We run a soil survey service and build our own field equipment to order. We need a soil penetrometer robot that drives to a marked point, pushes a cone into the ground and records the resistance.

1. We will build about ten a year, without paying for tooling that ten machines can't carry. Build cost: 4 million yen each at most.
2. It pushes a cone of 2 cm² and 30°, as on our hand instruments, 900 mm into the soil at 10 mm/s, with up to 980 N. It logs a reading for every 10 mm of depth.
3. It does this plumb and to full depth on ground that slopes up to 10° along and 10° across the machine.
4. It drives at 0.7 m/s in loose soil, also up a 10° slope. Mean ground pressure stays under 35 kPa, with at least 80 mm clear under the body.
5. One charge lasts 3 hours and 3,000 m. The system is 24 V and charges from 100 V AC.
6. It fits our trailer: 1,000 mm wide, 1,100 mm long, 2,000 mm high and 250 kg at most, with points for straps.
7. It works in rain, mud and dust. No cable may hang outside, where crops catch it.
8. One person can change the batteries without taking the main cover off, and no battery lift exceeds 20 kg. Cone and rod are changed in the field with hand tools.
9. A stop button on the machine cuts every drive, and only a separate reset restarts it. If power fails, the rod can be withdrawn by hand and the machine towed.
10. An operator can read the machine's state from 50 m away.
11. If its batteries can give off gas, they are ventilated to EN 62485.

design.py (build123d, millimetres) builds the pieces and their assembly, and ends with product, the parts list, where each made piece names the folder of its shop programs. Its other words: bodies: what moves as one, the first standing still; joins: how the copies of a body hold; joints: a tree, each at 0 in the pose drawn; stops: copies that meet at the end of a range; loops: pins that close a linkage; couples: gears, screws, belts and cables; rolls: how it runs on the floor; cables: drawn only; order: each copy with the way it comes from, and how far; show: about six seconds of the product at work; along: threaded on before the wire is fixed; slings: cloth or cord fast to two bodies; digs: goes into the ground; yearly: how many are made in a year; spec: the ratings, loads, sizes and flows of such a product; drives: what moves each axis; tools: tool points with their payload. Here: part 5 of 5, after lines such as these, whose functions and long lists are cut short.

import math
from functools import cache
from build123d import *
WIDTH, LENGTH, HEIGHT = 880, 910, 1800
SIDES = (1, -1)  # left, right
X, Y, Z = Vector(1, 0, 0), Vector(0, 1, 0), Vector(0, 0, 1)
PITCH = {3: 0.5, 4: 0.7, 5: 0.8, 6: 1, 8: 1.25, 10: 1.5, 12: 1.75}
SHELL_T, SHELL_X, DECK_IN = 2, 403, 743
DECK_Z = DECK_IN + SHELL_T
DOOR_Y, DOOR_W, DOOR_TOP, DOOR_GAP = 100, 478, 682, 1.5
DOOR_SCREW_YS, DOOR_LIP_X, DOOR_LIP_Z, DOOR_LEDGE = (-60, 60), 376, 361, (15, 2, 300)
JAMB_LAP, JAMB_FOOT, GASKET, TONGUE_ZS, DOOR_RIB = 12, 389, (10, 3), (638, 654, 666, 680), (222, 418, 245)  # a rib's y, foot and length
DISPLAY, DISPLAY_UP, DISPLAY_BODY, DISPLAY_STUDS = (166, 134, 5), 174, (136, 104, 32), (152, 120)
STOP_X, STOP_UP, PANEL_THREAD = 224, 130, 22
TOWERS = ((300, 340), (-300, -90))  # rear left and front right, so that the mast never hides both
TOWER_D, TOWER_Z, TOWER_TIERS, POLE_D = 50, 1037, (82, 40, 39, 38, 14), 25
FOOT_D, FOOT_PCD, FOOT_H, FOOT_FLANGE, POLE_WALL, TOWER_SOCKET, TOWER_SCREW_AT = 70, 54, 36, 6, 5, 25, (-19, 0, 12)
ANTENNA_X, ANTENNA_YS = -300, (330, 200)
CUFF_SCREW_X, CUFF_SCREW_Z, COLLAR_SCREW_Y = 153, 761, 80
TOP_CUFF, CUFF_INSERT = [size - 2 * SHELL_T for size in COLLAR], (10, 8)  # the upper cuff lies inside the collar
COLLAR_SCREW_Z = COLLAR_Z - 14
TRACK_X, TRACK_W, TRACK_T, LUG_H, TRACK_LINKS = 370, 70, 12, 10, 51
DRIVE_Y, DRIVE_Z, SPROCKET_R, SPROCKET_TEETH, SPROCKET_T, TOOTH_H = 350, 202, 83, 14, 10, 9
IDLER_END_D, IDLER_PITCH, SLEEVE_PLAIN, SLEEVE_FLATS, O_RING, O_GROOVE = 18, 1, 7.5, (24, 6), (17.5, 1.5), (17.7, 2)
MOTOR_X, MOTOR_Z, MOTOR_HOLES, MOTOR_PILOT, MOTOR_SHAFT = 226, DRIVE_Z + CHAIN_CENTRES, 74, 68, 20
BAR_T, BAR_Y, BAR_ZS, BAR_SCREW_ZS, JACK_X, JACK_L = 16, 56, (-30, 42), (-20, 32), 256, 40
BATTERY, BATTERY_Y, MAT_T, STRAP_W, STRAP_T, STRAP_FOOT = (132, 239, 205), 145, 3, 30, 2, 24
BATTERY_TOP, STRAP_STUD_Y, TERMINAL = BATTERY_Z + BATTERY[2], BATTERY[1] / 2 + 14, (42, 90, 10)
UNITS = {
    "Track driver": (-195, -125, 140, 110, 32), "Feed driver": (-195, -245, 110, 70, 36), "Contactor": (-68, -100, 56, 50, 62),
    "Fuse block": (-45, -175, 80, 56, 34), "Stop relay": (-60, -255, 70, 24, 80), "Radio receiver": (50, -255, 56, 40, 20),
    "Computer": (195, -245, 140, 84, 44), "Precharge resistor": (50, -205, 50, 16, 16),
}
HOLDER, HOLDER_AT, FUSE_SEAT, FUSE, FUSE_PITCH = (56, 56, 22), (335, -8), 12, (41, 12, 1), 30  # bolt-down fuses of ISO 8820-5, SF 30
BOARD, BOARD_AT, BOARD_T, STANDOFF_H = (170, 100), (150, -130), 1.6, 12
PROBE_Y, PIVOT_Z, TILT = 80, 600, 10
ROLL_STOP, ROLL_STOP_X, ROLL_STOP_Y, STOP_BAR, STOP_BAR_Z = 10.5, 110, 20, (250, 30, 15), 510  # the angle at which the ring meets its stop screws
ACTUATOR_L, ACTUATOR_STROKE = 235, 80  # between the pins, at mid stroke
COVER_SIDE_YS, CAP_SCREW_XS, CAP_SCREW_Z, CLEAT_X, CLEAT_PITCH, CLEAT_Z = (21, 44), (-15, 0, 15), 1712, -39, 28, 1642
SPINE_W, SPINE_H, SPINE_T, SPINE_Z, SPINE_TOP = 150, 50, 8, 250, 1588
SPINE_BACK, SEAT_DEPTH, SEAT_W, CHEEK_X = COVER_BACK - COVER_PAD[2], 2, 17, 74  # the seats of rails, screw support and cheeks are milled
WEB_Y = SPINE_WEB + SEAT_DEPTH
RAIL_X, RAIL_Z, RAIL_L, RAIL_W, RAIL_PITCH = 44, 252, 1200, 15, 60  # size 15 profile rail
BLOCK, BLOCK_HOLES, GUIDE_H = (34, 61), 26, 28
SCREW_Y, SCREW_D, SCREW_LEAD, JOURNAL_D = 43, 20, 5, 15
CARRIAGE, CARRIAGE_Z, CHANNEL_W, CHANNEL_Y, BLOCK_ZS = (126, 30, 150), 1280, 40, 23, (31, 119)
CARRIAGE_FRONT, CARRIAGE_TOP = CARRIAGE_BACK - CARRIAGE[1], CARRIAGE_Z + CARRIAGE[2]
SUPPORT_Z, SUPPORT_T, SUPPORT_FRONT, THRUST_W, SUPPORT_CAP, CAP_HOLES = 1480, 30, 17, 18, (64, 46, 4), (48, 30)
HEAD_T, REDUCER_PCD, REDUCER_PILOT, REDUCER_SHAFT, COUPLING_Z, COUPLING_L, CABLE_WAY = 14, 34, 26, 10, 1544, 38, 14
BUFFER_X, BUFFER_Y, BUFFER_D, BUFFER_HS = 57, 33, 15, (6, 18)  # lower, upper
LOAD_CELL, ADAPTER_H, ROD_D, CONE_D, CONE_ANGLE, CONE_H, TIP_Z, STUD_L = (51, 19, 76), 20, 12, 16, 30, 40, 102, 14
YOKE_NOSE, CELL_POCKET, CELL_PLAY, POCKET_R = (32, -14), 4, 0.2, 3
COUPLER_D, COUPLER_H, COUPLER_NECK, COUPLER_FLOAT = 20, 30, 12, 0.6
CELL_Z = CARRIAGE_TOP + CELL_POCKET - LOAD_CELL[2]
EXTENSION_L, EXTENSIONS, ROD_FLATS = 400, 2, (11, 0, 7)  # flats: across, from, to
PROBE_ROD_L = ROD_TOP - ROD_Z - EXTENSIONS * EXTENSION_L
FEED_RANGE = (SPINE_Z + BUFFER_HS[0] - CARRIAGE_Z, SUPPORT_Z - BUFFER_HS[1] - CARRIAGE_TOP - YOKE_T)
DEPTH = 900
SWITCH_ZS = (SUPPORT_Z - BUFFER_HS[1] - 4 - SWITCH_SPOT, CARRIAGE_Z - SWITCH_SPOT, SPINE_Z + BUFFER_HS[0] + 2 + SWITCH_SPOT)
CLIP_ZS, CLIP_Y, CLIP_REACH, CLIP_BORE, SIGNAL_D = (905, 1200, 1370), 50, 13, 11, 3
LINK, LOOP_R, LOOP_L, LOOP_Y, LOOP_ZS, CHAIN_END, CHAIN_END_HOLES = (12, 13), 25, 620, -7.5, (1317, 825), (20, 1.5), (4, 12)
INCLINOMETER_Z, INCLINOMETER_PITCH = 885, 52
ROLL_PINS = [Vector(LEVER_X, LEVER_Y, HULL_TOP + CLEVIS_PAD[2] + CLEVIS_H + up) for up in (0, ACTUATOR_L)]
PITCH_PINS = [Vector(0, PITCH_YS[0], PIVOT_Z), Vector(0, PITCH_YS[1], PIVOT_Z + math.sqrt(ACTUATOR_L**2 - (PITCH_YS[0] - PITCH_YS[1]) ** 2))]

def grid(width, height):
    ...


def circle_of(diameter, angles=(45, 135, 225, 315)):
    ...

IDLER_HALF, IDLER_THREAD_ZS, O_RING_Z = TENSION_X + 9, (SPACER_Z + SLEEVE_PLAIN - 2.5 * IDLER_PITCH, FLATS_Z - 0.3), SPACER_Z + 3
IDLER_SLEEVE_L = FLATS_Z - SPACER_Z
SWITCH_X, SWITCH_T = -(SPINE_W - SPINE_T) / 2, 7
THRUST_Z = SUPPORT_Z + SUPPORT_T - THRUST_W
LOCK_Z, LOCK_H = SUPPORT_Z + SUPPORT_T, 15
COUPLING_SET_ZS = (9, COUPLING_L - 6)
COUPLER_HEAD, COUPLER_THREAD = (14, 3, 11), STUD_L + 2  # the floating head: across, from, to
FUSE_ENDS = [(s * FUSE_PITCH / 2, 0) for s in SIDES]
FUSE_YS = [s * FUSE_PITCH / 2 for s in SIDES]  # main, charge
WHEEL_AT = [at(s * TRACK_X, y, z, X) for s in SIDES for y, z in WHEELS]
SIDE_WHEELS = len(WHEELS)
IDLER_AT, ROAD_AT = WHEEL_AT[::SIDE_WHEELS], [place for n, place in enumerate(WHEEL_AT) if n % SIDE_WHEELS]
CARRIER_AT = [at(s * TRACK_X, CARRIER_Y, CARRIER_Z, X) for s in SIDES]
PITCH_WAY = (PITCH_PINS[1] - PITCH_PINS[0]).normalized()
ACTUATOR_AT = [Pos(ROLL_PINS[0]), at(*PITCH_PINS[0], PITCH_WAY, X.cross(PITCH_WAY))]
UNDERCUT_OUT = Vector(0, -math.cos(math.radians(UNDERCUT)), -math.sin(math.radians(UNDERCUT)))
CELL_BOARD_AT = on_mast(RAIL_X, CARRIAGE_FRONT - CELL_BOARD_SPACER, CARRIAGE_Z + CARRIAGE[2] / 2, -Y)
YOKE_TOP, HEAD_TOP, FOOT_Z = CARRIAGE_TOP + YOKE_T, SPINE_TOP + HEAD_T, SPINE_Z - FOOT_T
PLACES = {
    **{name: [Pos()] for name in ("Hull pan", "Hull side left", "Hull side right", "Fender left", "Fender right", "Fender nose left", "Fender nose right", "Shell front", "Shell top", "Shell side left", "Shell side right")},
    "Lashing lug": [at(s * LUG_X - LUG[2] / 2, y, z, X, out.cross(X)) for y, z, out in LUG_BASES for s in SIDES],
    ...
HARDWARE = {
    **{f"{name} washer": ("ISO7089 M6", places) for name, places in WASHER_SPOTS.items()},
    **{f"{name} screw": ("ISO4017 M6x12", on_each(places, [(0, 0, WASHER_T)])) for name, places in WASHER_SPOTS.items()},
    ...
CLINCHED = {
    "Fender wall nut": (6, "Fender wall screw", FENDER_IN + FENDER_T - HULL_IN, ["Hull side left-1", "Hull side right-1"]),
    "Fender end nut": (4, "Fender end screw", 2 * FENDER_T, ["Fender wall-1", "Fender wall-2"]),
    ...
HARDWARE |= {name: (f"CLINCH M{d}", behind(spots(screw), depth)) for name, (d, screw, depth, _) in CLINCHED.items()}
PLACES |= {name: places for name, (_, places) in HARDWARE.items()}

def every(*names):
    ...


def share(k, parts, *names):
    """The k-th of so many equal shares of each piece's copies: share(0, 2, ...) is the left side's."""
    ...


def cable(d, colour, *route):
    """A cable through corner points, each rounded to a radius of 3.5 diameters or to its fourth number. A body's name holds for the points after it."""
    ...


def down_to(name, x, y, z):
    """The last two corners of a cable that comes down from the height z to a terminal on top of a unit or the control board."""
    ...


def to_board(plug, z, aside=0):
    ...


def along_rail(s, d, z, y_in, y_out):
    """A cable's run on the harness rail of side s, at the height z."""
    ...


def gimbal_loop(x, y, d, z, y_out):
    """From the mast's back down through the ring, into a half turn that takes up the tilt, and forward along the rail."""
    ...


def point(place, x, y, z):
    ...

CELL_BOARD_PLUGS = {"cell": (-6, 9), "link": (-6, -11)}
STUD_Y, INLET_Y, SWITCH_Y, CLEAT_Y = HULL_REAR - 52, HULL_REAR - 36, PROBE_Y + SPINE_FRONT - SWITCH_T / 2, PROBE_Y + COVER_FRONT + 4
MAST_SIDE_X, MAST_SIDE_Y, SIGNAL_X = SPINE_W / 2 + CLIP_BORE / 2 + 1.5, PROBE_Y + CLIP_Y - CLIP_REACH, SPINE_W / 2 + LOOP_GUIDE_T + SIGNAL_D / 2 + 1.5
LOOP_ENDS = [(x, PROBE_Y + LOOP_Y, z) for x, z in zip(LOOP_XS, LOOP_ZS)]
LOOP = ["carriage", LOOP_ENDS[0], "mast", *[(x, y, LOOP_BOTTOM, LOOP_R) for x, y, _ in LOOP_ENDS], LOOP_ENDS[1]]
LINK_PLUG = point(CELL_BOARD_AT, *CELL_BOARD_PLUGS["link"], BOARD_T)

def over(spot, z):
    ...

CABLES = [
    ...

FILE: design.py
    cable(8, "orange", "mast", (-28, PROBE_Y + SCREW_Y - 10, HEAD_TOP + 135), (-28, 71, HEAD_TOP + 135), (CLEAT_X, CLEAT_Y, CLEAT_Z + 25), (CLEAT_X, CLEAT_Y, SPINE_TOP - 20), (-MAST_SIDE_X - 2, 85, SUPPORT_Z + 10),
          (-MAST_SIDE_X - 2, 85, 1450), (-MAST_SIDE_X, MAST_SIDE_Y, CLIP_ZS[-1] + 20), (-MAST_SIDE_X, MAST_SIDE_Y, 870), (-86, 172, 760), *gimbal_loop(-86, 182, 8, 476, 15), *down_to("Feed driver", 6, 30, 476)),  # feed motor
    *[cable(3, "grey", "mast", (SWITCH_X, SWITCH_Y, z - 8), (SWITCH_X, SWITCH_Y, z - 22), (-90, y, z - 60), (-90, y, 870), (-95, 166 + y - 98, 810), (x, 172, 730), *gimbal_loop(x, 172, 3, lane, -40),
            (142 + aside, -40, lane), *to_board("switches", lane, aside)) for z, y, x, lane, aside in ((SWITCH_ZS[0], 96, -62, 421, 0), (SWITCH_ZS[1], 101, -56, 426, -4))],
    cable(3, "grey", "mast", (SWITCH_X, SWITCH_Y, SWITCH_ZS[2] + 8), (SWITCH_X, SWITCH_Y, 400), (-90, SWITCH_Y, 480), (-90, 160, 530), "chassis", (-104, 200, 500), (-104, 200, 416),
          *along_rail(-1, 3, 416, 200, -40), (146, -40, 416), *to_board("switches", 416, 4)),
    cable(4, "grey", "mast", (10, PROBE_Y + SPINE_BACK + 12, INCLINOMETER_Z - 18), (10, PROBE_Y + SPINE_BACK + 12, INCLINOMETER_Z - 36), (64, 172, 820), *gimbal_loop(64, 172, 4, 432, 10), *to_board("inclinometer", 432)),
    cable(3, "grey", "carriage", (LOAD_CELL[0] / 2, PROBE_Y, CELL_Z + LOAD_CELL[2] / 2), (RAIL_X - 6, PROBE_Y - 6, CELL_Z + LOAD_CELL[2] / 2), (RAIL_X - 6, PROBE_Y - 10, CARRIAGE_TOP - 66), point(CELL_BOARD_AT, *CELL_BOARD_PLUGS["cell"], BOARD_T)),  # load cell
    {**cable(LINK[0], "black", *LOOP), "finish": "black plastic"},
    # The measuring signal's cable is made for chains, lies inside those links and is tied to both end links, so that its plug bears nothing
    cable(SIGNAL_D, "grey", "carriage", LINK_PLUG, (LINK_PLUG.X, PROBE_Y + LOOP_Y, LINK_PLUG.Z, 9), (*over(LOOP_ENDS[0], LINK_PLUG.Z + 2), 9), *LOOP, over(LOOP_ENDS[1], 875), (SIGNAL_X, PROBE_Y + 12, 875),
          (SIGNAL_X, MAST_SIDE_Y, 875), (SIGNAL_X, MAST_SIDE_Y, 800), (84, 170, 730), *gimbal_loop(84, 178, SIGNAL_D, 438, 10), *to_board("load cell", 438)),
    cable(5, "black", "roll actuator", point(ACTUATOR_AT[0], -20, -25, 50), point(ACTUATOR_AT[0], -42, -25, 50), "chassis", (160, -95, 500), *to_board("roll", 460)),
    cable(5, "black", "pitch actuator", point(ACTUATOR_AT[1], 0, 20, 47), point(ACTUATOR_AT[1], 0, 55, 47), "ring", (55, 262, 560), "chassis", (70, 262, 445), *along_rail(1, 5, 445, 262, -140), *to_board("pitch", 445)),
    cable(6, "grey", (*TOWERS[0], TOWER_Z + TOWER_SOCKET), (*TOWERS[0], 712), (TOWERS[0][0], BOARD_AT[1] + 8, 712), (TOWERS[0][0], BOARD_AT[1] + 8, 440), *to_board("tower", 440)),
    cable(6, "grey", (*TOWERS[1], TOWER_Z + TOWER_SOCKET), (*TOWERS[1], 712), *to_board("tower", 680, -8)),
    *[cable(4, "black", (ANTENNA_X, y, DECK_Z - 14), (ANTENNA_X, y, 700), (ANTENNA_X + dx, y - 40, 700), (ANTENNA_X + dx, -150, 700), (ANTENNA_X + dx, end[2], 570), *down_to(end[0], end[1], end[2] - UNITS[end[0]][1], 570))
      for y, dx, end in ((ANTENNA_YS[0], -20, ("Computer", -62, -275)), (ANTENNA_YS[1], 0, ("Radio receiver", -18, -265)))],
]


# ---------------------------------------------------------------- the product
RED, GREY, ALLOY, ZINC, STAINLESS = "#e0303c paint", "#c9cdcc paint", "aluminium", "zinc steel", "stainless steel"
S235, SHEET, PLATE, V2A = "mild steel S235", "aluminium 5052-H32", "aluminium 6061-T6", "stainless steel 304"
MADE = {
    (S235, GREY): ["Hull pan", "Hull side left", "Hull side right", "Lashing lug", "Sill lug", "Track beam", "Cross tube", "Frame post", "Pillow pad", "Stop bar", "Clevis pad", "Battery stop", "Battery strap"],
    (S235, ZINC): ["Bearing retainer", "Motor bracket", "Motor bracket right", "Roll lever", "Tray", "Support cap", "Harness rail", "Chain bracket", "Chain guide"],
    ("steel DC01", RED): ["Fender left", "Fender right", "Fender nose left", "Fender nose right", "Fender wall"],
    ("steel C45", ZINC): ["Drive shaft", "Sprocket hub", "End washer", "Trunnion"],
    ("wear steel 450 HB", "black paint"): ["Sprocket"],
    (V2A, STAINLESS): ["Inner plate", "Outer plate", "Tension block"],
    ("stainless steel 303", STAINLESS): ["Seal sleeve", "Roller axle", "Idler axle", "Idler sleeve", "Axle spacer", "Carrier axle", "Carrier spacer", "Pivot bush", "Clevis pin", "Rod adapter"],
    ("stainless steel 316", STAINLESS): ["Probe rod", "Extension rod"],
    ("stainless steel 420", STAINLESS): ["Cone"],
    ("acetal (POM)", "black plastic"): ["Guide bush"],
    (SHEET, RED): ["Shell front", "Shell top", "Shell side left", "Shell side right", "Console", "Console cheek", "Side panel", "Panel tongue", "Panel jamb", "Coaming half", "Tower plate",
                   "Jamb spacer", "Shell lug", "Mast cover", "Mast back", "Cover pad", "Mast cap", "Cap bracket"],
    (SHEET, "black paint"): ["Collar"],
    (PLATE, RED): ["Panel ledge", "Panel rib"],
    (PLATE, ALLOY): ["Cartridge", "Plate spacer", "Fender spacer", "Fender post", "Tower foot", "Tower pole", "Pillow block", "Ring side", "Ring front", "Ring rear", "Cradle cheek", "Cradle tie",
                     "Clevis", "Spine", "Screw support", "Mast head", "Mast foot", "Guide tube", "Carriage", "Thrust yoke", "Motor bar"],
    (PLATE, "dark grey anodised aluminium"): ["Roller", "Carrier roller"],
    ("rubber EPDM", "black rubber"): ["Battery mat"],
    ("foam", "black rubber"): ["Strap pad", "Panel gasket"],
    ("FR4", "green"): ["Control board", "Load cell board"],
}


def thread(d, start, end, male=False, pitch=None):
    return {"male": male, "d": d, "pitch": pitch or PITCH[d], "from": list(start), "to": list(end)}


def bought(name, material, finish, grams, *threads):
    return {"bought": name, "material": material, "finish": finish, "grams": grams, **({"threads": list(threads)} if threads else {})}


TRACK_MOTOR = "brushless gear motor 24 V 400 W 3000 rpm, 20:1 planetary gearhead for 2000 N of radial load, with hand-release brake and encoder"
FEED_MOTOR = "servo gear motor 24 V 100 W 3000 rpm, 5:1 planetary reducer, with hand-release brake, encoder and hexagon on its rear shaft"
ACTUATOR = "linear actuator 24 V 2 A 1000 N, 80 mm stroke, self-locking, with potentiometer and adjustable end switches"
BALL_SCREW, THRUST_BEARING = "ball screw 20 x 5 with flange nut", "angular contact ball bearing 7002, 15 x 32 x 9"
TOWER, STOP, SCREEN = "LED signal tower 24 V 3 W, 50 mm, three tiers", "emergency stop button 22 mm, two NC contacts", "touch display 5.7 inch 24 V 6 W IP65"
COUPLER = "self-aligning rod coupler M8, 2500 N push and pull, 0.6 mm radial float, 4 degrees"
PANEL_MALE = thread(PANEL_THREAD, (0, 0, 0), (0, 0, -14), True, 1.5)

BOUGHT = {
    **{f"{name} {ring}": {"bought": f"BEARING {size}"} for name, size in (("Drive bearing", 6205), ("Wheel bearing", 6204), ("Carrier bearing", 6002), ("Pivot bearing", 6204), ("Foot bearing", 6002)) for ring in ("inner", "outer")},
    "Thrust bearing inner": bought(THRUST_BEARING, "steel", "steel", 11),
    "Thrust bearing outer": bought(THRUST_BEARING, "steel", "steel", 20),
    "Shaft seal": bought("radial shaft seal 32 x 47 x 7 NBR", "rubber NBR", "black rubber", 10),
    "Wheel seal": bought("radial shaft seal 28 x 47 x 7 NBR", "rubber NBR", "black rubber", 11),
    "Carrier seal": bought("radial shaft seal 20 x 32 x 7 NBR", "rubber NBR", "black rubber", 5),
    "Idler O-ring": {"bought": f"ORING {O_RING[0]}x{O_RING[1]}", "material": "rubber NBR", "finish": "black rubber"},
    "Key": bought("parallel key DIN 6885 A 8 x 7 x 20", "steel", "steel", 8),
    "Chain wheel": bought("chain wheel 08B, 26 teeth, bore 25 with keyway", "steel", "blackened steel", 630),
    "Pinion": bought("chain wheel 08B, 13 teeth, bore 20 with keyway", "steel", "blackened steel", 180, thread(6, (18.5, 0, 16), (12.8, 0, 16))),
    "Chain": bought("roller chain 08B, 36 links", "steel", "blackened steel", 315),
    "Track motor": bought(TRACK_MOTOR, "aluminium", "dark grey paint", 5200, *[thread(8, (x, y, 0), (x, y, -16)) for x, y in grid(MOTOR_HOLES, MOTOR_HOLES)]),
    "Track motor shaft": bought(TRACK_MOTOR, "steel", "steel", 185),
    "Track": bought("rubber crawler track 70 x 40 x 51, corded, with steel cores", "rubber", "black rubber", 3750),
    "Bellows": bought("pleated bellows of coated fabric, with framed cuffs and four M4 inserts", "fabric", "black rubber", 600,
                      *[thread(4, *[(s * (TOP_CUFF[0] / 2 - depth), k * COLLAR_SCREW_Y, COLLAR_SCREW_Z - DECK_Z) for depth in (0, CUFF_INSERT[1])]) for s in SIDES for k in SIDES]),
    "Well boot": bought("pleated boot of coated fabric, with a framed flange and a neck", "fabric", "black rubber", 240),
    "Hose clip": bought("worm-drive hose clip 20 to 32 x 9", "stainless steel", STAINLESS, 14),
    "Drain plug": bought("push-in drain plug for a 10 mm hole, with stainless gauze", "rubber EPDM", "black rubber", 0.6),
    "Vent screen": bought("self-adhesive vent screen 36 x 76, stainless gauze, 60% open", "stainless steel", STAINLESS, 2.3),
    "Tower body": bought(TOWER, "ABS", "#d8dbe2 plastic", 110),
    "Green lamp": bought(TOWER, "PC", "#12806e plastic", 40),
    "Amber lamp": bought(TOWER, "PC", "#e07a14 plastic", 40),
    "Red lamp": bought(TOWER, "PC", "#a81828 plastic", 40),
    "Tower cap": bought(TOWER, "ABS", "#d8dbe2 plastic", 15),
    "Display": bought(SCREEN, "ABS", "black plastic", 520, *[thread(4, (x, y, 0), (x, y, -10), True) for x, y in grid(*DISPLAY_STUDS)]),
    "Display glass": bought(SCREEN, "glass", "#5c6c88 plastic", 40),
    "Stop button": bought(STOP, "PA6", "black plastic", 40, PANEL_MALE),
    "Stop knob": bought(STOP, "PA6", "#d81420 plastic", 15),
    "Stop plate": bought("emergency stop plate 60 mm", "PVC", "#f2cf2a plastic", 3),
    "Reset button": bought("flush push button 22 mm, 24 V, one NO contact, IP67", "PA6", "#2850a0 plastic", 25, PANEL_MALE),
    "Main switch": bought("battery main switch 48 V 100 A, IP66, flange mount", "PA6", "black plastic", 150),
    "Charging inlet": bought("charging inlet 100 V AC 5 A, three poles, IP67, 22 mm, with cap", "PA6", "black plastic", 30, PANEL_MALE),
    "Earth lug": bought("ring terminal M4, 2.5 mm2", "copper", "tin", 1),
    "Panel nut": bought("panel nut M22 x 1.5", "brass", "nickel", 14, thread(PANEL_THREAD, (0, 0, 0), (0, 0, 6), pitch=1.5)),
    "Position antenna": bought("GNSS antenna 5 V, stud mount", "ASA", "white plastic", 160, thread(12, (0, 0, 0), (0, 0, -14), True)),
    "Radio antenna": bought("2.4 GHz puck antenna, stud mount", "ASA", "black plastic", 60, thread(12, (0, 0, 0), (0, 0, -14), True)),
    "Pin clip": {"bought": "DIN6799 8"},
    "Actuator": bought(ACTUATOR, "aluminium", "aluminium", 1000),
    "Actuator rod": bought(ACTUATOR, "stainless steel", STAINLESS, 180),
    "Diamond pin": bought("diamond locating pin 4 x 16, hardened, knurled shank 4.08 x 8, head 3.97 x 8", "stainless steel", STAINLESS, 1.3),
    "Support diamond pin": bought("diamond locating pin 6 x 16, hardened, knurled shank 6.08 x 6, head 5.97 x 10", "stainless steel", STAINLESS, 2.8),
    "Rail": bought("profile rail size 15 x 1200", "steel", "steel", 1740),
    "Guide block": bought("ball guide block size 15", "steel", "steel", 180, *[thread(4, (x, -GUIDE_H, z), (x, 6 - GUIDE_H, z)) for x, z in grid(BLOCK_HOLES, BLOCK_HOLES)]),
    "Ball screw": bought(BALL_SCREW, "steel", "steel", 2900, thread(JOURNAL_D, (0, 0, LOCK_Z - SPINE_Z - 2), (0, 0, LOCK_Z + LOCK_H + 2 - SPINE_Z), True, 1)),
    "Ball nut": bought(BALL_SCREW, "steel", "steel", 340),
    "Circlip": {**bought("circlip DIN 471 15 x 1", "spring steel", "blackened steel", 0.8), "flexible": True},
    "Lock nut": bought("bearing lock nut M15 x 1", "steel", "blackened steel", 28, thread(JOURNAL_D, (0, 0, 0), (0, 0, LOCK_H), pitch=1)),
    "Coupling": bought("beam coupling 25 x 38, bores 12 and 10", "aluminium", ALLOY, 35, *[thread(5, (0, -12.5, z), (0, -5, z)) for z in COUPLING_SET_ZS]),
    "Feed motor": bought(FEED_MOTOR, "aluminium", "black paint", 1150, *[thread(4, (x, y, 0), (x, y, 9)) for x, y in circle_of(REDUCER_PCD)]),
    "Feed motor shaft": bought(FEED_MOTOR, "steel", "steel", 33),
    "Scraper": bought("rod scraper 12 x 18 x 4, NBR lip in a steel case", "rubber NBR", "black rubber", 1.5),
    **{f"{end} buffer": bought(f"rubber buffer 15 x {height} with M4 stud", "rubber", "black rubber", grams, thread(4, (0, 0, 0), (0, 0, -6), True)) for end, height, grams in zip(("Lower", "Upper"), BUFFER_HS, (3, 6))},
    "Load cell": bought("S-beam load cell 2 kN, 350 ohm, 5 V", "stainless steel", STAINLESS, 450, thread(12, (0, 0, 0), (0, 0, 19)), thread(12, (0, 0, LOAD_CELL[2]), (0, 0, LOAD_CELL[2] - 19))),
    "Rod coupler": bought(COUPLER, "stainless steel", STAINLESS, 50, thread(8, (0, 0, COUPLER_H), (0, 0, COUPLER_H - COUPLER_THREAD))),
    "Coupler stud": bought(COUPLER, "stainless steel", STAINLESS, 24, thread(8, (0, 0, -COUPLER_NECK), (0, 0, -COUPLER_NECK - STUD_L), True)),
    "Feed switch": bought("flat proximity sensor 24 V, 4 mm range on all metals", "PBT", "black plastic", 5),
    "Inclinometer": bought("two-axis inclinometer 24 V, CAN", "aluminium", "#2850a0 paint", 80),
    "Grommet": bought("push-in sleeve grommet 6 x 13, 13 long", "rubber EPDM", "black rubber", 1),
    "Cable clip": bought("P clip 11 mm", "PA6", "black plastic", 1),
    "Signal clip": bought("P clip 3 mm", "PA6", "black plastic", 0.5),
    "Energy chain end": bought("end link of an energy chain 12 x 13, R25, 620 long", "PA6", "black plastic", 2),
    "Cable cleat": bought("saddle cable cleat 8 mm with two M4 inserts", "PA6", "black plastic", 8, *[thread(4, (s * CLEAT_PITCH / 2, 0, 0), (s * CLEAT_PITCH / 2, 0, 10)) for s in SIDES]),
    "Battery": bought("sealed lead battery 12 V 50 Ah, 239 x 132 x 205, with folding handle", "ABS", "dark grey plastic", 17000,
                      *[thread(6, (TERMINAL[0], s * TERMINAL[1], BATTERY[2] + TERMINAL[2]), (TERMINAL[0], s * TERMINAL[1], BATTERY[2] - 2)) for s in SIDES]),
    "Fuse holder": bought("insulated holder for two bolt-down fuses, 58 V 150 A, with a common input", "PA6", "black plastic", 90,
                          *[thread(5, (x, y, FUSE_SEAT), (x, y, FUSE_SEAT - 9)) for x, _ in FUSE_ENDS for y in FUSE_YS], thread(4, (0, 0, HOLDER[2]), (0, 0, HOLDER[2] - 9))),
    "Fuse lid": bought("insulating lid for a holder of two bolt-down fuses", "PC", "#30343a plastic", 11),
    **{f"{pole} boot": bought(f"{colour} insulating boot, 20 mm bore, 8 mm outlet", "rubber EPDM", f"{colour} rubber", 3) for pole, colour in (("Plus", "red"), ("Minus", "black"))},
    "Main fuse": bought("bolt-down fuse 58 V 80 A", "copper", "white plastic", 6),
    "Charge fuse": bought("bolt-down fuse 58 V 30 A", "copper", "#e07a14 plastic", 6),
    "Track driver": bought("dual brushless motor driver 24 V, 2 x 40 A peak, with enable input and brake outputs", "aluminium", "black paint", 650),
    "Feed driver": bought("servo driver 24 V, 15 A peak, with enable input and brake output", "aluminium", "black paint", 320),
    "Contactor": bought("contactor 24 V 100 A, with mirror contact and suppressed 5 W coil", "PA6", "black plastic", 350),
    "Precharge resistor": bought("aluminium-clad resistor 10 ohm 50 W", "aluminium", ALLOY, 30),
    "Fuse block": bought("fuse block 32 V 100 A, two buses of four ways, with minus bus", "PA6", "#30343a plastic", 220),
    "Stop relay": bought("two-channel safety relay 24 V 2 W, three outputs, with feedback loop and monitored reset", "PA6", "#f2cf2a plastic", 190),
    "Radio receiver": bought("radio joystick receiver 2.4 GHz, 5 V", "ABS", "dark grey plastic", 45),
    "Computer": bought("fanless computer 24 V 12 W with RTK GNSS receiver", "aluminium", ALLOY, 750),
    "Charger": bought("sealed battery charger 100 V AC to 24 V 10 A, with input fuse and drive-inhibit contact", "aluminium", ALLOY, 1700),
    "Board spacer": bought("spacer 6 x 3.2 x 5", "PA6", "white plastic", 0.12),
    **{name: {"bought": size, "finish": STAINLESS} for name, (size, _) in HARDWARE.items()},
}
PIECES = {name: {"folder": name.lower().replace(" ", "_"), "material": material, "finish": finish} for (material, finish), names in MADE.items() for name in names} | BOUGHT
PIECES["Probe rod"]["threads"] = [thread(8, (0, 0, 0), (0, 0, STUD_L + 3)), thread(8, (0, 0, PROBE_ROD_L), (0, 0, PROBE_ROD_L - STUD_L - 3))]
PIECES["Extension rod"]["threads"] = [thread(8, (0, 0, 0), (0, 0, -STUD_L), True), thread(8, (0, 0, EXTENSION_L), (0, 0, EXTENSION_L - STUD_L - 3))]
PIECES["Cone"]["threads"] = [thread(8, (0, 0, CONE_H), (0, 0, CONE_H + STUD_L), True)]
PIECES["Rod adapter"]["threads"] = [thread(8, (0, 0, 0), (0, 0, -STUD_L), True), thread(12, (0, 0, ADAPTER_H), (0, 0, ADAPTER_H + STUD_L), True)]
PIECES["Idler axle"]["threads"] = [thread(20, *[(0, 0, s * z) for z in IDLER_THREAD_ZS], True, IDLER_PITCH) for s in SIDES]
PIECES["Idler sleeve"]["threads"] = [thread(20, (0, 0, SLEEVE_PLAIN), (0, 0, IDLER_SLEEVE_L - IDLER_PITCH), pitch=IDLER_PITCH)]  # its first turn is the mouth's lead-in

HANDS = ("left", "right")
WHEEL_NAMES = [f"{hand} {wheel}" for hand in HANDS for wheel in ("idler", "front roller", "middle roller", "third roller", "rear roller")]
clevis = lambda k: share(k, 4, "Clevis", "Clevis screw", "Clevis pin", "Pin clip")
BODIES = {
    "chassis": [],
    **{f"{hand} sprocket": share(k, 2, "Drive shaft", "Drive bearing inner", "Seal sleeve", "Key", "End washer", "Shaft screw", "Chain wheel", "Sprocket hub", "Sprocket", "Sprocket screw") for k, hand in enumerate(HANDS)},
    **{f"{hand} pinion": share(k, 2, "Track motor shaft", "Pinion", "Pinion screw") for k, hand in enumerate(HANDS)},
    **{name: share(k, len(WHEEL_AT), "Roller", "Wheel bearing outer", "Wheel seal") for k, name in enumerate(WHEEL_NAMES)},
    **{f"{hand} carrier": share(k, 2, "Carrier roller", "Carrier bearing outer", "Carrier seal") for k, hand in enumerate(HANDS)},
    "ring": every("Ring side", "Ring front", "Ring rear", "Ring screw", "Roll lever", "Lever screw") + share(0, 2, "Trunnion", "Trunnion screw", "Pivot bearing inner") + share(1, 2, "Pivot bearing outer") + clevis(1) + clevis(2),
    "mast": every("Spine", "Rail", "Rail screw", "Cradle cheek", "Cheek screw", "Cradle tie", "Tie screw", "Screw support", "Support screw", "Support cap", "Support cap screw", "Thrust bearing outer",
                  "Mast head", "Head screw", "Feed motor", "Reducer screw", "Mast foot", "Foot screw", "Foot bearing outer", "Guide tube", "Guide screw", "Guide bush", "Scraper", "Lower buffer", "Upper buffer",
                  "Feed switch", "Switch screw", "Inclinometer", "Inclinometer screw", "Cable clip", "Clip screw", "Cable cleat", "Cleat screw", "Mast cover", "Cover screw", "Mast back", "Back screw",
                  "Mast cap", "Cap bracket", "Cap screw", "Cap nut", "Collar", "Collar screw", "Hose clip", "Cover pad", "Support dowel", "Support diamond pin", "End dowel",
                  "Chain guide", "Chain guide screw", "Signal clip", "Signal clip screw", "Vent screen",
                  "Bellows", "Well boot")  # each has one end on the mast and the other on the chassis, and flexes between them
            + share(1, 2, "Trunnion", "Trunnion screw", "Pivot bearing inner", "Energy chain end", "Chain end screw") + clevis(3) + every("Diamond pin")[:2],
    "feed screw": every("Ball screw", "Thrust bearing inner", "Foot bearing inner", "Circlip", "Lock nut", "Coupling", "Coupling screw", "Feed motor shaft"),
    "carriage": every("Carriage", "Guide block", "Block screw", "Thrust yoke", "Yoke screw", "Ball nut", "Nut screw", "Load cell", "Load cell screw", "Rod adapter", "Probe rod", "Extension rod", "Cone",
                      "Rod coupler", "Coupler stud", "Yoke dowel", "Load cell board", "Board spacer", "Cell board screw", "Chain bracket", "Chain bracket screw") + share(0, 2, "Energy chain end", "Chain end screw") + ["Diamond pin-3"],
    "roll actuator": ["Actuator-1"], "roll rod": ["Actuator rod-1"], "pitch actuator": ["Actuator-2"], "pitch rod": ["Actuator rod-2"],
}


def joined(kind, ones, others):
    """Joins each of `ones` to the one of `others` whose share it is."""
    return [[one, others[n * len(others) // len(ones)], kind] for n, one in enumerate(ones)]


HULL_SIDES, SHELL_SIDES = every("Hull side left", "Hull side right"), every("Shell side left", "Shell side right")
AXLES = ["Idler axle-1", *share(0, 2, "Roller axle"), "Idler axle-2", *share(1, 2, "Roller axle")]
JOINS = [
    # MIG on the steel hull, TIG on the aluminium covers
    *joined("weld", HULL_SIDES + every("Lashing lug", "Battery stop"), ["Hull pan-1"]),
    *joined("weld", every("Sill lug"), HULL_SIDES),
    *[join for side in HULL_SIDES for join in joined("weld", every("Track beam", "Cross tube"), [side])],
    *joined("weld", every("Frame post"), every("Cross tube")),
    *joined("weld", every("Frame post"), every("Pillow pad")),
    *joined("weld", share(0, 2, "Frame post"), ["Stop bar-1"]),
    ["Clevis pad-1", "Cross tube-1", "weld"],
    *joined("glue", every("Battery mat"), ["Hull pan-1"]),
    *joined("glue", every("Strap pad"), every("Battery strap")),
    *joined("weld", SHELL_SIDES + every("Shell front", "Console cheek", "Coaming half", "Tower plate"), ["Shell top-1"]),
    *joined("weld", SHELL_SIDES + every("Console cheek"), ["Shell front-1"]),
    *joined("weld", every("Console cheek", "Shell top", "Shell front"), ["Console-1"]),  # all round, watertight
    *joined("weld", every("Jamb spacer"), SHELL_SIDES),
    *joined("weld", every("Panel jamb"), every("Jamb spacer")),  # spot welds, with seam sealer in both laps
    *joined("glue", every("Panel gasket"), every("Panel jamb")),
    *joined("weld", every("Shell lug"), SHELL_SIDES),
    *joined("weld", every("Panel tongue"), every("Side panel")),
    *joined("weld", every("Panel ledge"), every("Side panel")),
    *joined("weld", every("Panel rib"), every("Side panel")),
    *joined("weld", every("Mast back", "Collar") + every("Cover pad")[:2], ["Mast cover-1"]),
    *joined("weld", ["Collar-1", "Cover pad-3"], ["Mast back-1"]),
    ["Cap bracket-1", "Mast cap-1", "weld"],
    *joined("glue", every("Vent screen"), ["Mast back-1"]),
    # Clinch nuts, studs and standoffs are pressed until the sheet flows into their undercut
    *[join for name, (*_, sheets) in CLINCHED.items() for join in joined("press", every(name), sheets)],
    *joined("press", every("Strap stud", "Boot stud", "Charger stud", "Earth stud"), ["Hull pan-1"]),
    *joined("press", every("Board standoff"), ["Tray-1"]),
    *joined("press", every("Drive bearing inner"), every("Drive shaft")),
    *joined("press", every("Shaft seal"), every("Cartridge")),
    *joined("press", every("Wheel bearing outer"), every("Roller")),
    *joined("press", every("Wheel seal"), every("Roller")),
    *joined("press", every("Carrier bearing outer"), every("Carrier roller")),
    *joined("press", every("Carrier seal"), every("Carrier roller")),
    *joined("press", every("Support dowel", "Support diamond pin", "End dowel") + every("Diamond pin")[:2], ["Spine-1"]),
    *joined("press", ["Yoke dowel-1", "Diamond pin-3"], ["Carriage-1"]),
    *joined("press", every("Pivot bearing outer"), every("Pillow block", "Ring side")),
    ["Foot bearing outer-1", "Mast foot-1", "press"],
    ["Hose clip-1", "Well boot-1", "clamp"],
    *[join for pole in ("Plus boot", "Minus boot") for join in joined("press", every(pole), every("Battery"))],
    *joined("press", every("Guide bush", "Scraper"), ["Guide tube-1"]),
]


def hinge(name, on, moves, point, axis, span=None):
    return {"name": name, "type": "hinge", "on": on, "moves": moves, "at": list(point), "axis": list(axis), **({"range": list(span)} if span else {})}


def slide(name, on, moves, point, axis, span):
    return {**hinge(name, on, moves, point, axis, span), "type": "slide"}


PIVOT, STROKE = (0, PROBE_Y, PIVOT_Z), (-ACTUATOR_STROKE / 2, ACTUATOR_STROKE / 2)
JOINTS = [
    *[hinge(f"{hand} track", "chassis", f"{hand} sprocket", (s * TRACK_X, DRIVE_Y, DRIVE_Z), X) for s, hand in zip(SIDES, HANDS)],
    *[hinge(f"{hand} motor", "chassis", f"{hand} pinion", (s * MOTOR_X, DRIVE_Y, MOTOR_Z), X) for s, hand in zip(SIDES, HANDS)],
    *[hinge(name, "chassis", name, place.position, X) for name, place in zip(WHEEL_NAMES, WHEEL_AT)],
    *[hinge(f"{hand} carrier", "chassis", f"{hand} carrier", place.position, X) for hand, place in zip(HANDS, CARRIER_AT)],
    hinge("mast roll", "chassis", "ring", PIVOT, Y, (-ROLL_STOP, ROLL_STOP)),  # controller and end switches hold it to 10.2, which plumb asks where the ground slopes by TILT both ways
    hinge("mast pitch", "ring", "mast", PIVOT, X, (-TILT, TILT)),
    slide("feed", "mast", "carriage", (0, PROBE_Y + WEB_Y, CARRIAGE_Z), Z, FEED_RANGE),
    hinge("feed screw", "mast", "feed screw", (0, PROBE_Y + SCREW_Y, THRUST_Z), Z),
    hinge("roll actuator", "chassis", "roll actuator", ROLL_PINS[0], Y, (-5, 5)),
    slide("roll stroke", "roll actuator", "roll rod", ROLL_PINS[1], Z, STROKE),
    hinge("pitch actuator", "ring", "pitch actuator", PITCH_PINS[0], X, (-8, 8)),
    slide("pitch stroke", "pitch actuator", "pitch rod", PITCH_PINS[1], PITCH_WAY, STROKE),
]
COUPLES = [
    *[{"follows": f"{hand} motor", "drive": f"{hand} track", "between": [f"Pinion-{n}", f"Chain wheel-{n}"], "belt": f"Chain-{n}"} for n, hand in enumerate(HANDS, 1)],
    *[{"follows": name, "drive": f"{HANDS[k // SIDE_WHEELS]} track", "between": [f"Roller-{k + 1}", f"Sprocket-{k // SIDE_WHEELS + 1}"], "belt": f"Track-{k // SIDE_WHEELS + 1}"} for k, name in enumerate(WHEEL_NAMES)],
    *[{"follows": f"{hand} carrier", "drive": f"{hand} track", "between": [f"Carrier roller-{n}", f"Sprocket-{n}"], "belt": f"Track-{n}"} for n, hand in enumerate(HANDS, 1)],
    {"follows": "feed screw", "drive": "feed", "ratio": -360 / SCREW_LEAD, "between": ["Ball screw-1", "Ball nut-1"], "unit": True},
]
# Tracks: 1.27 N m x 20 x 2 x 0.8 = 40 N m at 75 rpm, which is 0.7 m/s. Tilt: 1000 N on levers of 200 and 184 mm.
# Feed: 0.32 N m x 5 x 0.9 on a lead of 5 mm at 90% gives 1600 N; 10 mm/s into the soil, 50 mm/s out of it.
# Its rated and peak thrust are the limits set in the driver: the feed is cut at 1050 N, where the nose lifts at 1400 N or more and the rod buckles at 3400 N. The motor could give more
# The tilt actuators have no brake; their screws lock themselves
DRIVES = [
    *[{"joint": f"{hand} track", "by": [f"Track motor-{n}", f"Track motor shaft-{n}"], "rated": 40, "peak": 80, "speed": 450, "brake": True} for n, hand in enumerate(HANDS, 1)],
    {"joint": "mast roll", "by": ["Actuator-1", "Actuator rod-1"], "rated": 190, "peak": 200, "speed": 2, "brake": True},
    {"joint": "mast pitch", "by": ["Actuator-2", "Actuator rod-2"], "rated": 170, "peak": 180, "speed": 2, "brake": True},
    {"joint": "feed", "by": ["Feed motor-1", "Feed motor shaft-1"], "rated": 980, "peak": 1050, "speed": 50, "brake": True},
]


def put(copies, way=None, travel=0):
    return [{"put": copies, **({"from": list(way), "travel": travel} if travel else {})}]


def moved(copies, *moves):
    return [{"put": copies, "path": [list(move) for move in moves]}]


def place_of(copy):
    name, _, number = copy.rpartition("-")
    return PLACES[name][int(number) - 1]


def axially(copies, travel, *before):
    """Each comes in along its own z (a negative travel: from -z), after the moves `before`, which are listed outward."""
    ways = {}
    for copy in copies:
        ways.setdefault(tuple(round(v, 4) for v in place_of(copy).z_axis.direction * math.copysign(1, travel)), []).append(copy)
    return [step for way, names in ways.items() for step in (moved(names, Vector(way) * abs(travel), *before) if before else put(names, way, abs(travel)))]


def driven(copies, *before):
    """Screws and nuts, each from a little more than its length away."""
    size = HARDWARE[copies[0].rpartition("-")[0]][0]
    return axially(copies, int(size.partition("x")[2] or 15) + 4, *before)


def screws(*names):
    return [step for name in names for step in driven(every(name))]


def washed(name, *before):
    """Screws with their washers."""
    return axially(every(f"{name} washer"), 8, *before) + driven(every(f"{name} screw"), *before)


def group(name, steps, way=None, travel=0):
    return [{"group": name, "steps": steps}, *put([f"@{name}"], way, travel)]


def clinched(sheet, *nuts):
    """A sheet that gets its clinch nuts on the press, before it is welded."""
    mine = [one for one, other, _ in JOINS if other == sheet and one in every(*nuts)]
    return [{"group": f"{sheet} with nuts", "steps": put([sheet]) + axially(mine, 10)}]


def weld_on(sheet, nuts, way, travel):
    return clinched(sheet, *nuts) + put([f"@{sheet} with nuts"], way, travel)


def bearing(name, n):
    return [f"{name} inner-{n}", f"{name} outer-{n}"]


def track_drive(k):
    """Drive shaft, chain and motor of one side."""
    out, one = X * SIDES[k], lambda *names: share(k, 2, *names)
    inner, outer, lift = 2 * k + 1, 2 * k + 2, (-Y * 130, Z * 400)
    shaft = put(one("Drive shaft")) + put(bearing("Drive bearing", inner), -out, 55) + put(bearing("Drive bearing", outer), out, 55)
    cartridge = put(one("Cartridge")) + group(f"{HANDS[k]} shaft", shaft, -out, 130) + put(one("Shaft seal"), out, 40) + axially(one("Seal sleeve"), 40) + put(one("Key"), Z, 12)
    motor = put(one("Track motor", "Track motor shaft")) + put([every("Motor bracket", "Motor bracket right")[k]], out, 50) + driven(one("Motor screw")) + put(one("Pinion"), out, 30) + driven(one("Pinion screw"))
    motor += put(one("Motor bar"), out, 60) + axially(one("Pivot bush"), 10) + axially(one("Pivot washer", "Bracket washer"), 8) + driven(one("Pivot bolt", "Bracket bolt"))
    motor += group(f"{HANDS[k]} jack", put(one("Jack screw")) + put(one("Jack nut"), -Z, JACK_L + 5), Z, 40)
    return (group(f"{HANDS[k]} cartridge", cartridge, out, 60) + moved(one("Bearing retainer"), -out * 45, *lift) + driven(one("Retainer screw"), -out * 20, *lift)
            + moved(one("Chain wheel"), -out * 30, *lift) + moved([f"End washer-{inner}"], -out * 10, *lift) + driven([f"Shaft screw-{inner}"], *lift)
            + [{"group": f"{HANDS[k]} motor", "steps": motor}] + moved([f"@{HANDS[k]} motor"], -out * 8, *lift) + driven(one("Bar screw"))
            + [{"put": one("Chain"), "in_place": "wound"}])


def on_axle(shaft, roller, kind, n):
    """The n-th roller of a kind, with its bearings and seals."""
    steps = put([shaft]) + put([f"{roller}-{n + 1}"], X, 100) + put(bearing(f"{kind} bearing", 2 * n + 1), -X, 50) + put(bearing(f"{kind} bearing", 2 * n + 2), X, 50)
    return steps + axially([f"{kind} seal-{2 * n + end}" for end in (1, 2)], 35)


def track_unit(k):
    """Plates, wheels, track and fender wall of one side."""
    out, one = X * SIDES[k], lambda *names: share(k, 2, *names)
    steps = put(one("Fender spacer"), out, 20) + [{"group": f"{HANDS[k]} fender wall", "steps": put(one("Fender wall")) + driven(one("Fender end nut"))}]
    steps += moved([f"@{HANDS[k]} fender wall"], out * 50, -Z * 9, out * 80) + driven(one("Fender wall screw"))
    steps += put(one("Inner plate"), out, 130) + driven(one("Cartridge screw"))
    steps += group(f"{HANDS[k]} sprocket", put(one("Sprocket hub")) + put(one("Sprocket"), out, 20) + driven(one("Sprocket screw")), out, 40)
    steps += put([f"End washer-{2 * k + 2}"], out, 20) + driven([f"Shaft screw-{2 * k + 2}"])
    for n in range(SIDE_WHEELS * k, SIDE_WHEELS * (k + 1)):
        idler, built = n == SIDE_WHEELS * k, on_axle(AXLES[n], "Roller", "Wheel", n)
        built += axially(one("Idler O-ring"), 35) + axially(one("Idler sleeve"), 35) if idler else axially(share(n - k - 1, len(ROAD_AT), "Axle spacer"), 35)
        steps += group(WHEEL_NAMES[n], built, -Y if idler else -Z, 100)
    steps += group(f"{HANDS[k]} carrier", on_axle(f"Carrier axle-{k + 1}", "Carrier roller", "Carrier", k) + axially(one("Carrier spacer"), 30), out, 90)
    axle_screws = one("Axle screw", "Carrier screw")
    steps += driven(axle_screws[k::2]) + [{"put": one("Track"), "in_place": "wound"}]  # the endless track is worked on from the side, with the idler slid back
    steps += put(one("Plate spacer"), out, 90)
    steps += group(f"{HANDS[k]} outer plate", put(one("Outer plate")) + put(one("Fender post"), out, 10) + driven(one("Fender post screw")), out, 40)
    steps += driven(axle_screws[1 - k::2]) + driven(one("Beam bolt")) + axially(one("Stay nut"), 26, -Z * 160) + put(one("Tension block"), -Y, 50) + driven(one("Tension screw"))
    return steps


def pinned(k):
    n = k + 1
    return axially([f"Clevis pin-{n}"], -40) + put([f"Pin clip-{n}"], place_of(f"Clevis-{n}").z_axis.direction, 16)


def clevis_on(k):
    return axially([f"Clevis-{k + 1}"], 15) + driven(share(k, 4, "Clevis screw"))


def side_panel(k):
    """Its tongue goes up behind the jamb, and its foot then swings in over the sill."""
    s, name = SIDES[k], f"{HANDS[k]} panel"
    swing = {"at": [s * (SHELL_X - DOOR_LEDGE[0]), DOOR_Y, DOOR_TOP - JAMB_LAP], "axis": list(-Y * s), "angle": 3.5}
    steps = put([f"Side panel-{k + 1}"]) + put(share(k, 2, "Panel tongue", "Panel ledge", "Panel rib"), -X * s, 40)
    return [{"group": name, "steps": steps}, {**moved([f"@{name}"], -Z * 11, X * s * 60)[0], "turn": swing}]


HULL_STEPS = (
    put(["Hull pan-1"]) + axially(every("Strap stud", "Boot stud", "Charger stud", "Earth stud"), -20) + driven(every("Main switch nut"), Z * 150) + put(every("Battery stop"), Z, 300)
    + put(every("Lashing lug")[:2], UNDERCUT_OUT, 150) + put(every("Lashing lug")[2:], Y, 40)
    + [step for side, s in zip(HULL_SIDES, SIDES) for step in weld_on(side, ["Fender wall nut", "Tray nut", "Holder nut"], X * s, 50)] + axially(every("Sill lug"), 50)
    + put(every("Track beam"), X, 660) + put(every("Cross tube"), Z, 50) + put(every("Frame post", "Clevis pad"), Z, 30) + put(every("Pillow pad"), Z, 30) + put(["Stop bar-1"], Y, 40))
ELECTRIC_STEPS = (
    put(every("Drain plug"), -Z, 10) + axially(every("Main switch", "Charging inlet"), 60) + screws("Main switch screw") + moved(["Panel nut-2"], -Y * 170, Z * 300) + moved(["Charger-1", "Earth lug-1"], -Y * 170, Z * 400)
    + driven(every("Charger nut", "Earth nut"), -Y * 150, Z * 400) + moved(["Well boot-1"], Z * 25, Y * 55, Z * 260, Y * 30, Z * 200)
    + driven(every("Boot nut")[::2], Z * 500) + driven(every("Boot nut")[1::2], Z * 120, Y * 80, Z * 400) + put(["Hose clip-1"], Z, 20) + put(every("Harness rail"), Z, 30) + screws("Harness screw")
    + put(every("Battery mat"), Z, 400) + put(every("Battery"), Z, 400)
    + [step for n, s in enumerate(SIDES, 1) for step in [{"group": f"strap {n}", "steps": put([f"Battery strap-{n}"]) + put([f"Strap pad-{n}"], -Z, 220)}] + moved([f"@strap {n}"], Z * 130, -X * s * 12, Z * 90, Y * 5, Z * 250)]
    + screws("Strap nut") + put(["Fuse holder-1"], Z, 30) + screws("Holder screw") + put(every("Main fuse", "Charge fuse"), Z, 20) + screws("Fuse screw", "Terminal screw")
    + put(every("Fuse lid", "Plus boot", "Minus boot"), Z, 20) + screws("Lid screw"))
TRAY_STEPS = (
    put(["Tray-1"]) + axially(every("Board standoff"), -15) + screws("Unit nut") + put(every(*UNITS, "Control board"), Z, 30) + screws("Unit screw", "Board screw"))
FOOT_STEPS = (
    put(["Mast foot-1"]) + put(bearing("Foot bearing", 1), Z, 15) + put(every("Lower buffer"), Z, 10)
    + group("guide", put(["Guide tube-1"]) + put(["Guide bush-1"], -Z, 35) + put(["Guide bush-2"], Z, 35) + put(["Scraper-1"], -Z, 10), -Z, 10) + screws("Guide screw"))
MAST_STEPS = (
    put(["Spine-1"]) + put(every("Rail"), -Y, 50) + screws("Rail screw") + put(every("Guide block"), Z, 320) + put(["Carriage-1"], -Y, 40) + screws("Block screw") + axially(every("End dowel", "Yoke dowel", "Diamond pin"), 15)
    + group("mast foot", FOOT_STEPS, -Z, 25) + screws("Foot screw")
    + group("ball screw", put(every("Ball screw", "Ball nut")) + put(["Thrust yoke-1"], -Z, 1220) + screws("Nut screw"), Z, 1400) + screws("Yoke screw") + put(["Circlip-1"], -Z, 10)
    + moved(["Load cell-1"], -Z * (CELL_POCKET + 1), -Y * 30) + screws("Load cell screw")
    + put(["Chain bracket-1"], -Y, 40) + screws("Chain bracket screw") + put(["Chain guide-1"], X, 80) + screws("Chain guide screw") + put(["Signal clip-1"], X, 15) + screws("Signal clip screw")
    + put(["Energy chain end-1"], -Y, 30) + put(["Energy chain end-2"], Z, 30) + screws("Chain end screw") + put(["Rod adapter-1"], -Z, 80) + put(every("Rod coupler", "Coupler stud"), -Z, 60)
    + put(["Extension rod-2"], -Z, 1200) + put(["Extension rod-1"], -Z, 800) + put(["Probe rod-1"], -Z, 400) + put(["Cone-1"], -Z, 20)
    + put(every("Board spacer"), -Y, 10) + put(["Load cell board-1"], -Y, 10) + screws("Cell board screw")
    + group("screw support", put(["Screw support-1"]) + put(every("Upper buffer"), -Z, 10), Z, 130) + screws("Support screw") + axially(every("Support dowel", "Support diamond pin"), -20)
    + put(bearing("Thrust bearing", 1), Z, 100) + put(bearing("Thrust bearing", 2), Z, 100) + put(["Support cap-1"], Z, 90) + screws("Support cap screw") + put(["Lock nut-1"], Z, 90) + put(["Coupling-1"], Z, 50)
    + group("mast head", put(["Mast head-1"]) + put(every("Feed motor", "Feed motor shaft"), Z, 40) + screws("Reducer screw"), Z, 30) + screws("Head screw", "Coupling screw")
    + axially(every("Feed switch", "Cable clip"), 15) + screws("Switch screw", "Clip screw") + clevis_on(3)
    + axially(every("Cradle cheek"), 20) + screws("Cheek screw") + put(["Cradle tie-1"], -Y, 20) + screws("Tie screw") + axially(share(1, 2, "Trunnion"), 15) + driven(share(1, 2, "Trunnion screw"))
    + [step for k, s in enumerate(SIDES) for step in group(f"{HANDS[k]} ring side", put([f"Ring side-{k + 1}"]) + put(bearing("Pivot bearing", k + 3), -X * s, 20), X * s, 25)]
    + put(["Actuator-2", "Actuator rod-2"], Y, 80) + pinned(3) + put(["Ring front-1"], -Y, 30) + group("ring rear", put(["Ring rear-1"]) + clevis_on(2), Y, 70) + screws("Ring screw") + axially(share(0, 2, "Trunnion"), 15) + driven(share(0, 2, "Trunnion screw"))
    + group("roll lever", put(["Roll lever-1"]) + clevis_on(1), -Y, 20) + screws("Lever screw")
    + [step for k, s in enumerate(SIDES) for step in group(f"pillow {k + 1}", put([f"Pillow block-{k + 1}"]) + put(bearing("Pivot bearing", k + 1), Y * s, 20), -Y * s, 25)]
    + pinned(2) + put(["Inclinometer-1"], Y, 20) + screws("Inclinometer screw"))
SHELL_STEPS = (
    put(["Shell top-1"]) + driven(every("Shell rear nut"), -Y * 50, -Z * 60) + [step for plate in every("Tower plate") for step in weld_on(plate, ["Tower nut"], -Z, 20)] + [step for half in every("Coaming half") for step in weld_on(half, ["Cuff nut"], Z, 40)]
    + put(["Shell front-1"], -Y, 20) + put(every("Console cheek"), -Z, 60) + axially(["Console-1"], 100) + put(SHELL_SIDES[:1], X, 100) + put(SHELL_SIDES[1:], -X, 100) + axially(every("Jamb spacer"), 20)
    + axially(every("Panel jamb"), 20) + put(["Shell lug-1"], -X, 20) + put(["Shell lug-2"], X, 20) + axially(every("Panel gasket"), 20)
    + axially(every("Display", "Display glass"), 50) + screws("Display nut") + axially(["Stop plate-1"], 10) + axially(every("Stop button", "Stop knob", "Reset button"), 55)
    + axially(["Panel nut-1", "Panel nut-3"], 55) + put(every("Position antenna", "Radio antenna"), Z, 20) + screws("Antenna nut") + put(every("Tower foot"), Z, 10) + screws("Tower screw") + put(every("Grommet"), Z, 50) + put(every("Tower pole"), Z, 40)
    + put(every("Tower body", "Green lamp", "Amber lamp", "Red lamp", "Tower cap"), Z, 35) + screws("Pole screw", "Tower body screw"))
COVER_STEPS = (
    put(["Mast cover-1"]) + axially(every("Cover pad")[:2], 20) + group("mast back", put(["Mast back-1"]) + axially(["Cover pad-3"], 10), Y, 20) + put(["Collar-1"], -Z, 20) + axially(every("Vent screen"), 20))
ORDER = (
    HULL_STEPS + track_drive(0) + track_drive(1) + track_unit(0) + track_unit(1) + ELECTRIC_STEPS + clevis_on(0)
    + [step for n in (1, 2) for step in group(f"roll stop {n}", put([f"Roll stop screw-{n}"]) + put([f"Roll stop nut-{n}"], -Z, 30), Z, 30)]
    + group("mast", MAST_STEPS, Z, 600) + screws("Pillow screw")  # the boot's clip is tightened now, from the front, while the tray is still out
    + group("tray", TRAY_STEPS, Z, 100) + washed("Tray") + put(["Actuator-1", "Actuator rod-1"], X, 80) + pinned(0) + pinned(1)
    + group("shell", SHELL_STEPS, Z, 1450) + washed("Shell front") + washed("Shell rear") + put(["Bellows-1"], Z, 1100) + screws("Cuff screw")
    + group("mast cover", COVER_STEPS, Z, 900) + screws("Cover screw", "Back screw", "Collar screw") + put(["Cable cleat-1"], Z, 180) + screws("Cleat screw")
    + group("mast cap", put(["Cap bracket-1"]) + screws("Cap nut") + put(["Mast cap-1"], Z, 10), Z, 111) + screws("Cap screw")
    + [step for hand, s in zip(HANDS, SIDES) for step in moved(every(f"Fender {hand}", f"Fender nose {hand}"), X * s * 5, -Z * 9, X * s * 155)] + screws("Fender side screw", "Fender end screw")
    + side_panel(0) + side_panel(1) + washed("Panel"))

PUSH = -TIP_Z - DEPTH
product = {
    "name": "DIK-500R soil penetrometer robot",
    "yearly": 10,
    "pieces": PIECES,
    "bodies": BODIES,
    "joins": JOINS,
    "joints": JOINTS,
    "loops": [{"between": ["roll rod", "ring"], "at": list(ROLL_PINS[1]), "axis": list(Y)}, {"between": ["pitch rod", "mast"], "at": list(PITCH_PINS[1]), "axis": list(X)}],
    "couples": COUPLES,
    "stops": [{"joint": "feed", "at": FEED_RANGE[0], "between": ["Carriage-1", "Lower buffer-1"]}, {"joint": "feed", "at": FEED_RANGE[1], "between": ["Thrust yoke-1", "Upper buffer-1"]},
              *[{"joint": "mast roll", "at": s * ROLL_STOP, "between": [f"Ring side-{n}", f"Roll stop screw-{n}"]} for n, s in enumerate(SIDES, 1)]],
    "drives": DRIVES,
    "tools": [{"on": "Cone-1", "at": [0, PROBE_Y, TIP_Z], "payload_kg": 0}],
    "rolls": {"along": [0, -1, 0], "wheels": [["left track", "Sprocket-1"], ["right track", "Sprocket-2"]]},  # it rolls on its tracks, which these wheels drive
    "slings": [["Bellows-1", "chassis", "mast"], ["Well boot-1", "chassis", "mast"]],
    "digs": every("Cone", "Probe rod", "Extension rod"),
    "cables": CABLES,
    "order": ORDER,
    "show": [
        {"move": {"roll": 400}, "seconds": 1},
        {"move": {"mast roll": TILT, "mast pitch": -TILT}, "seconds": 0.7},
        {"move": {"mast roll": -TILT, "mast pitch": TILT}, "seconds": 1.1},
        {"move": {"mast roll": 0, "mast pitch": 0}, "seconds": 0.6},
        {"move": {"feed": PUSH}, "seconds": 2.2, "steady": True},
        {"move": {"feed": 0}, "seconds": 1.2},
    ],
    "spec": {"size": [WIDTH, LENGTH, HEIGHT], "grams": 200000, "volts": 24, "run_hours": 3,
             "loads": [{"on": "Cone-1", "newtons": 980, "way": [0, 0, 1], "at": [0, PROBE_Y, TIP_Z]}]},
}
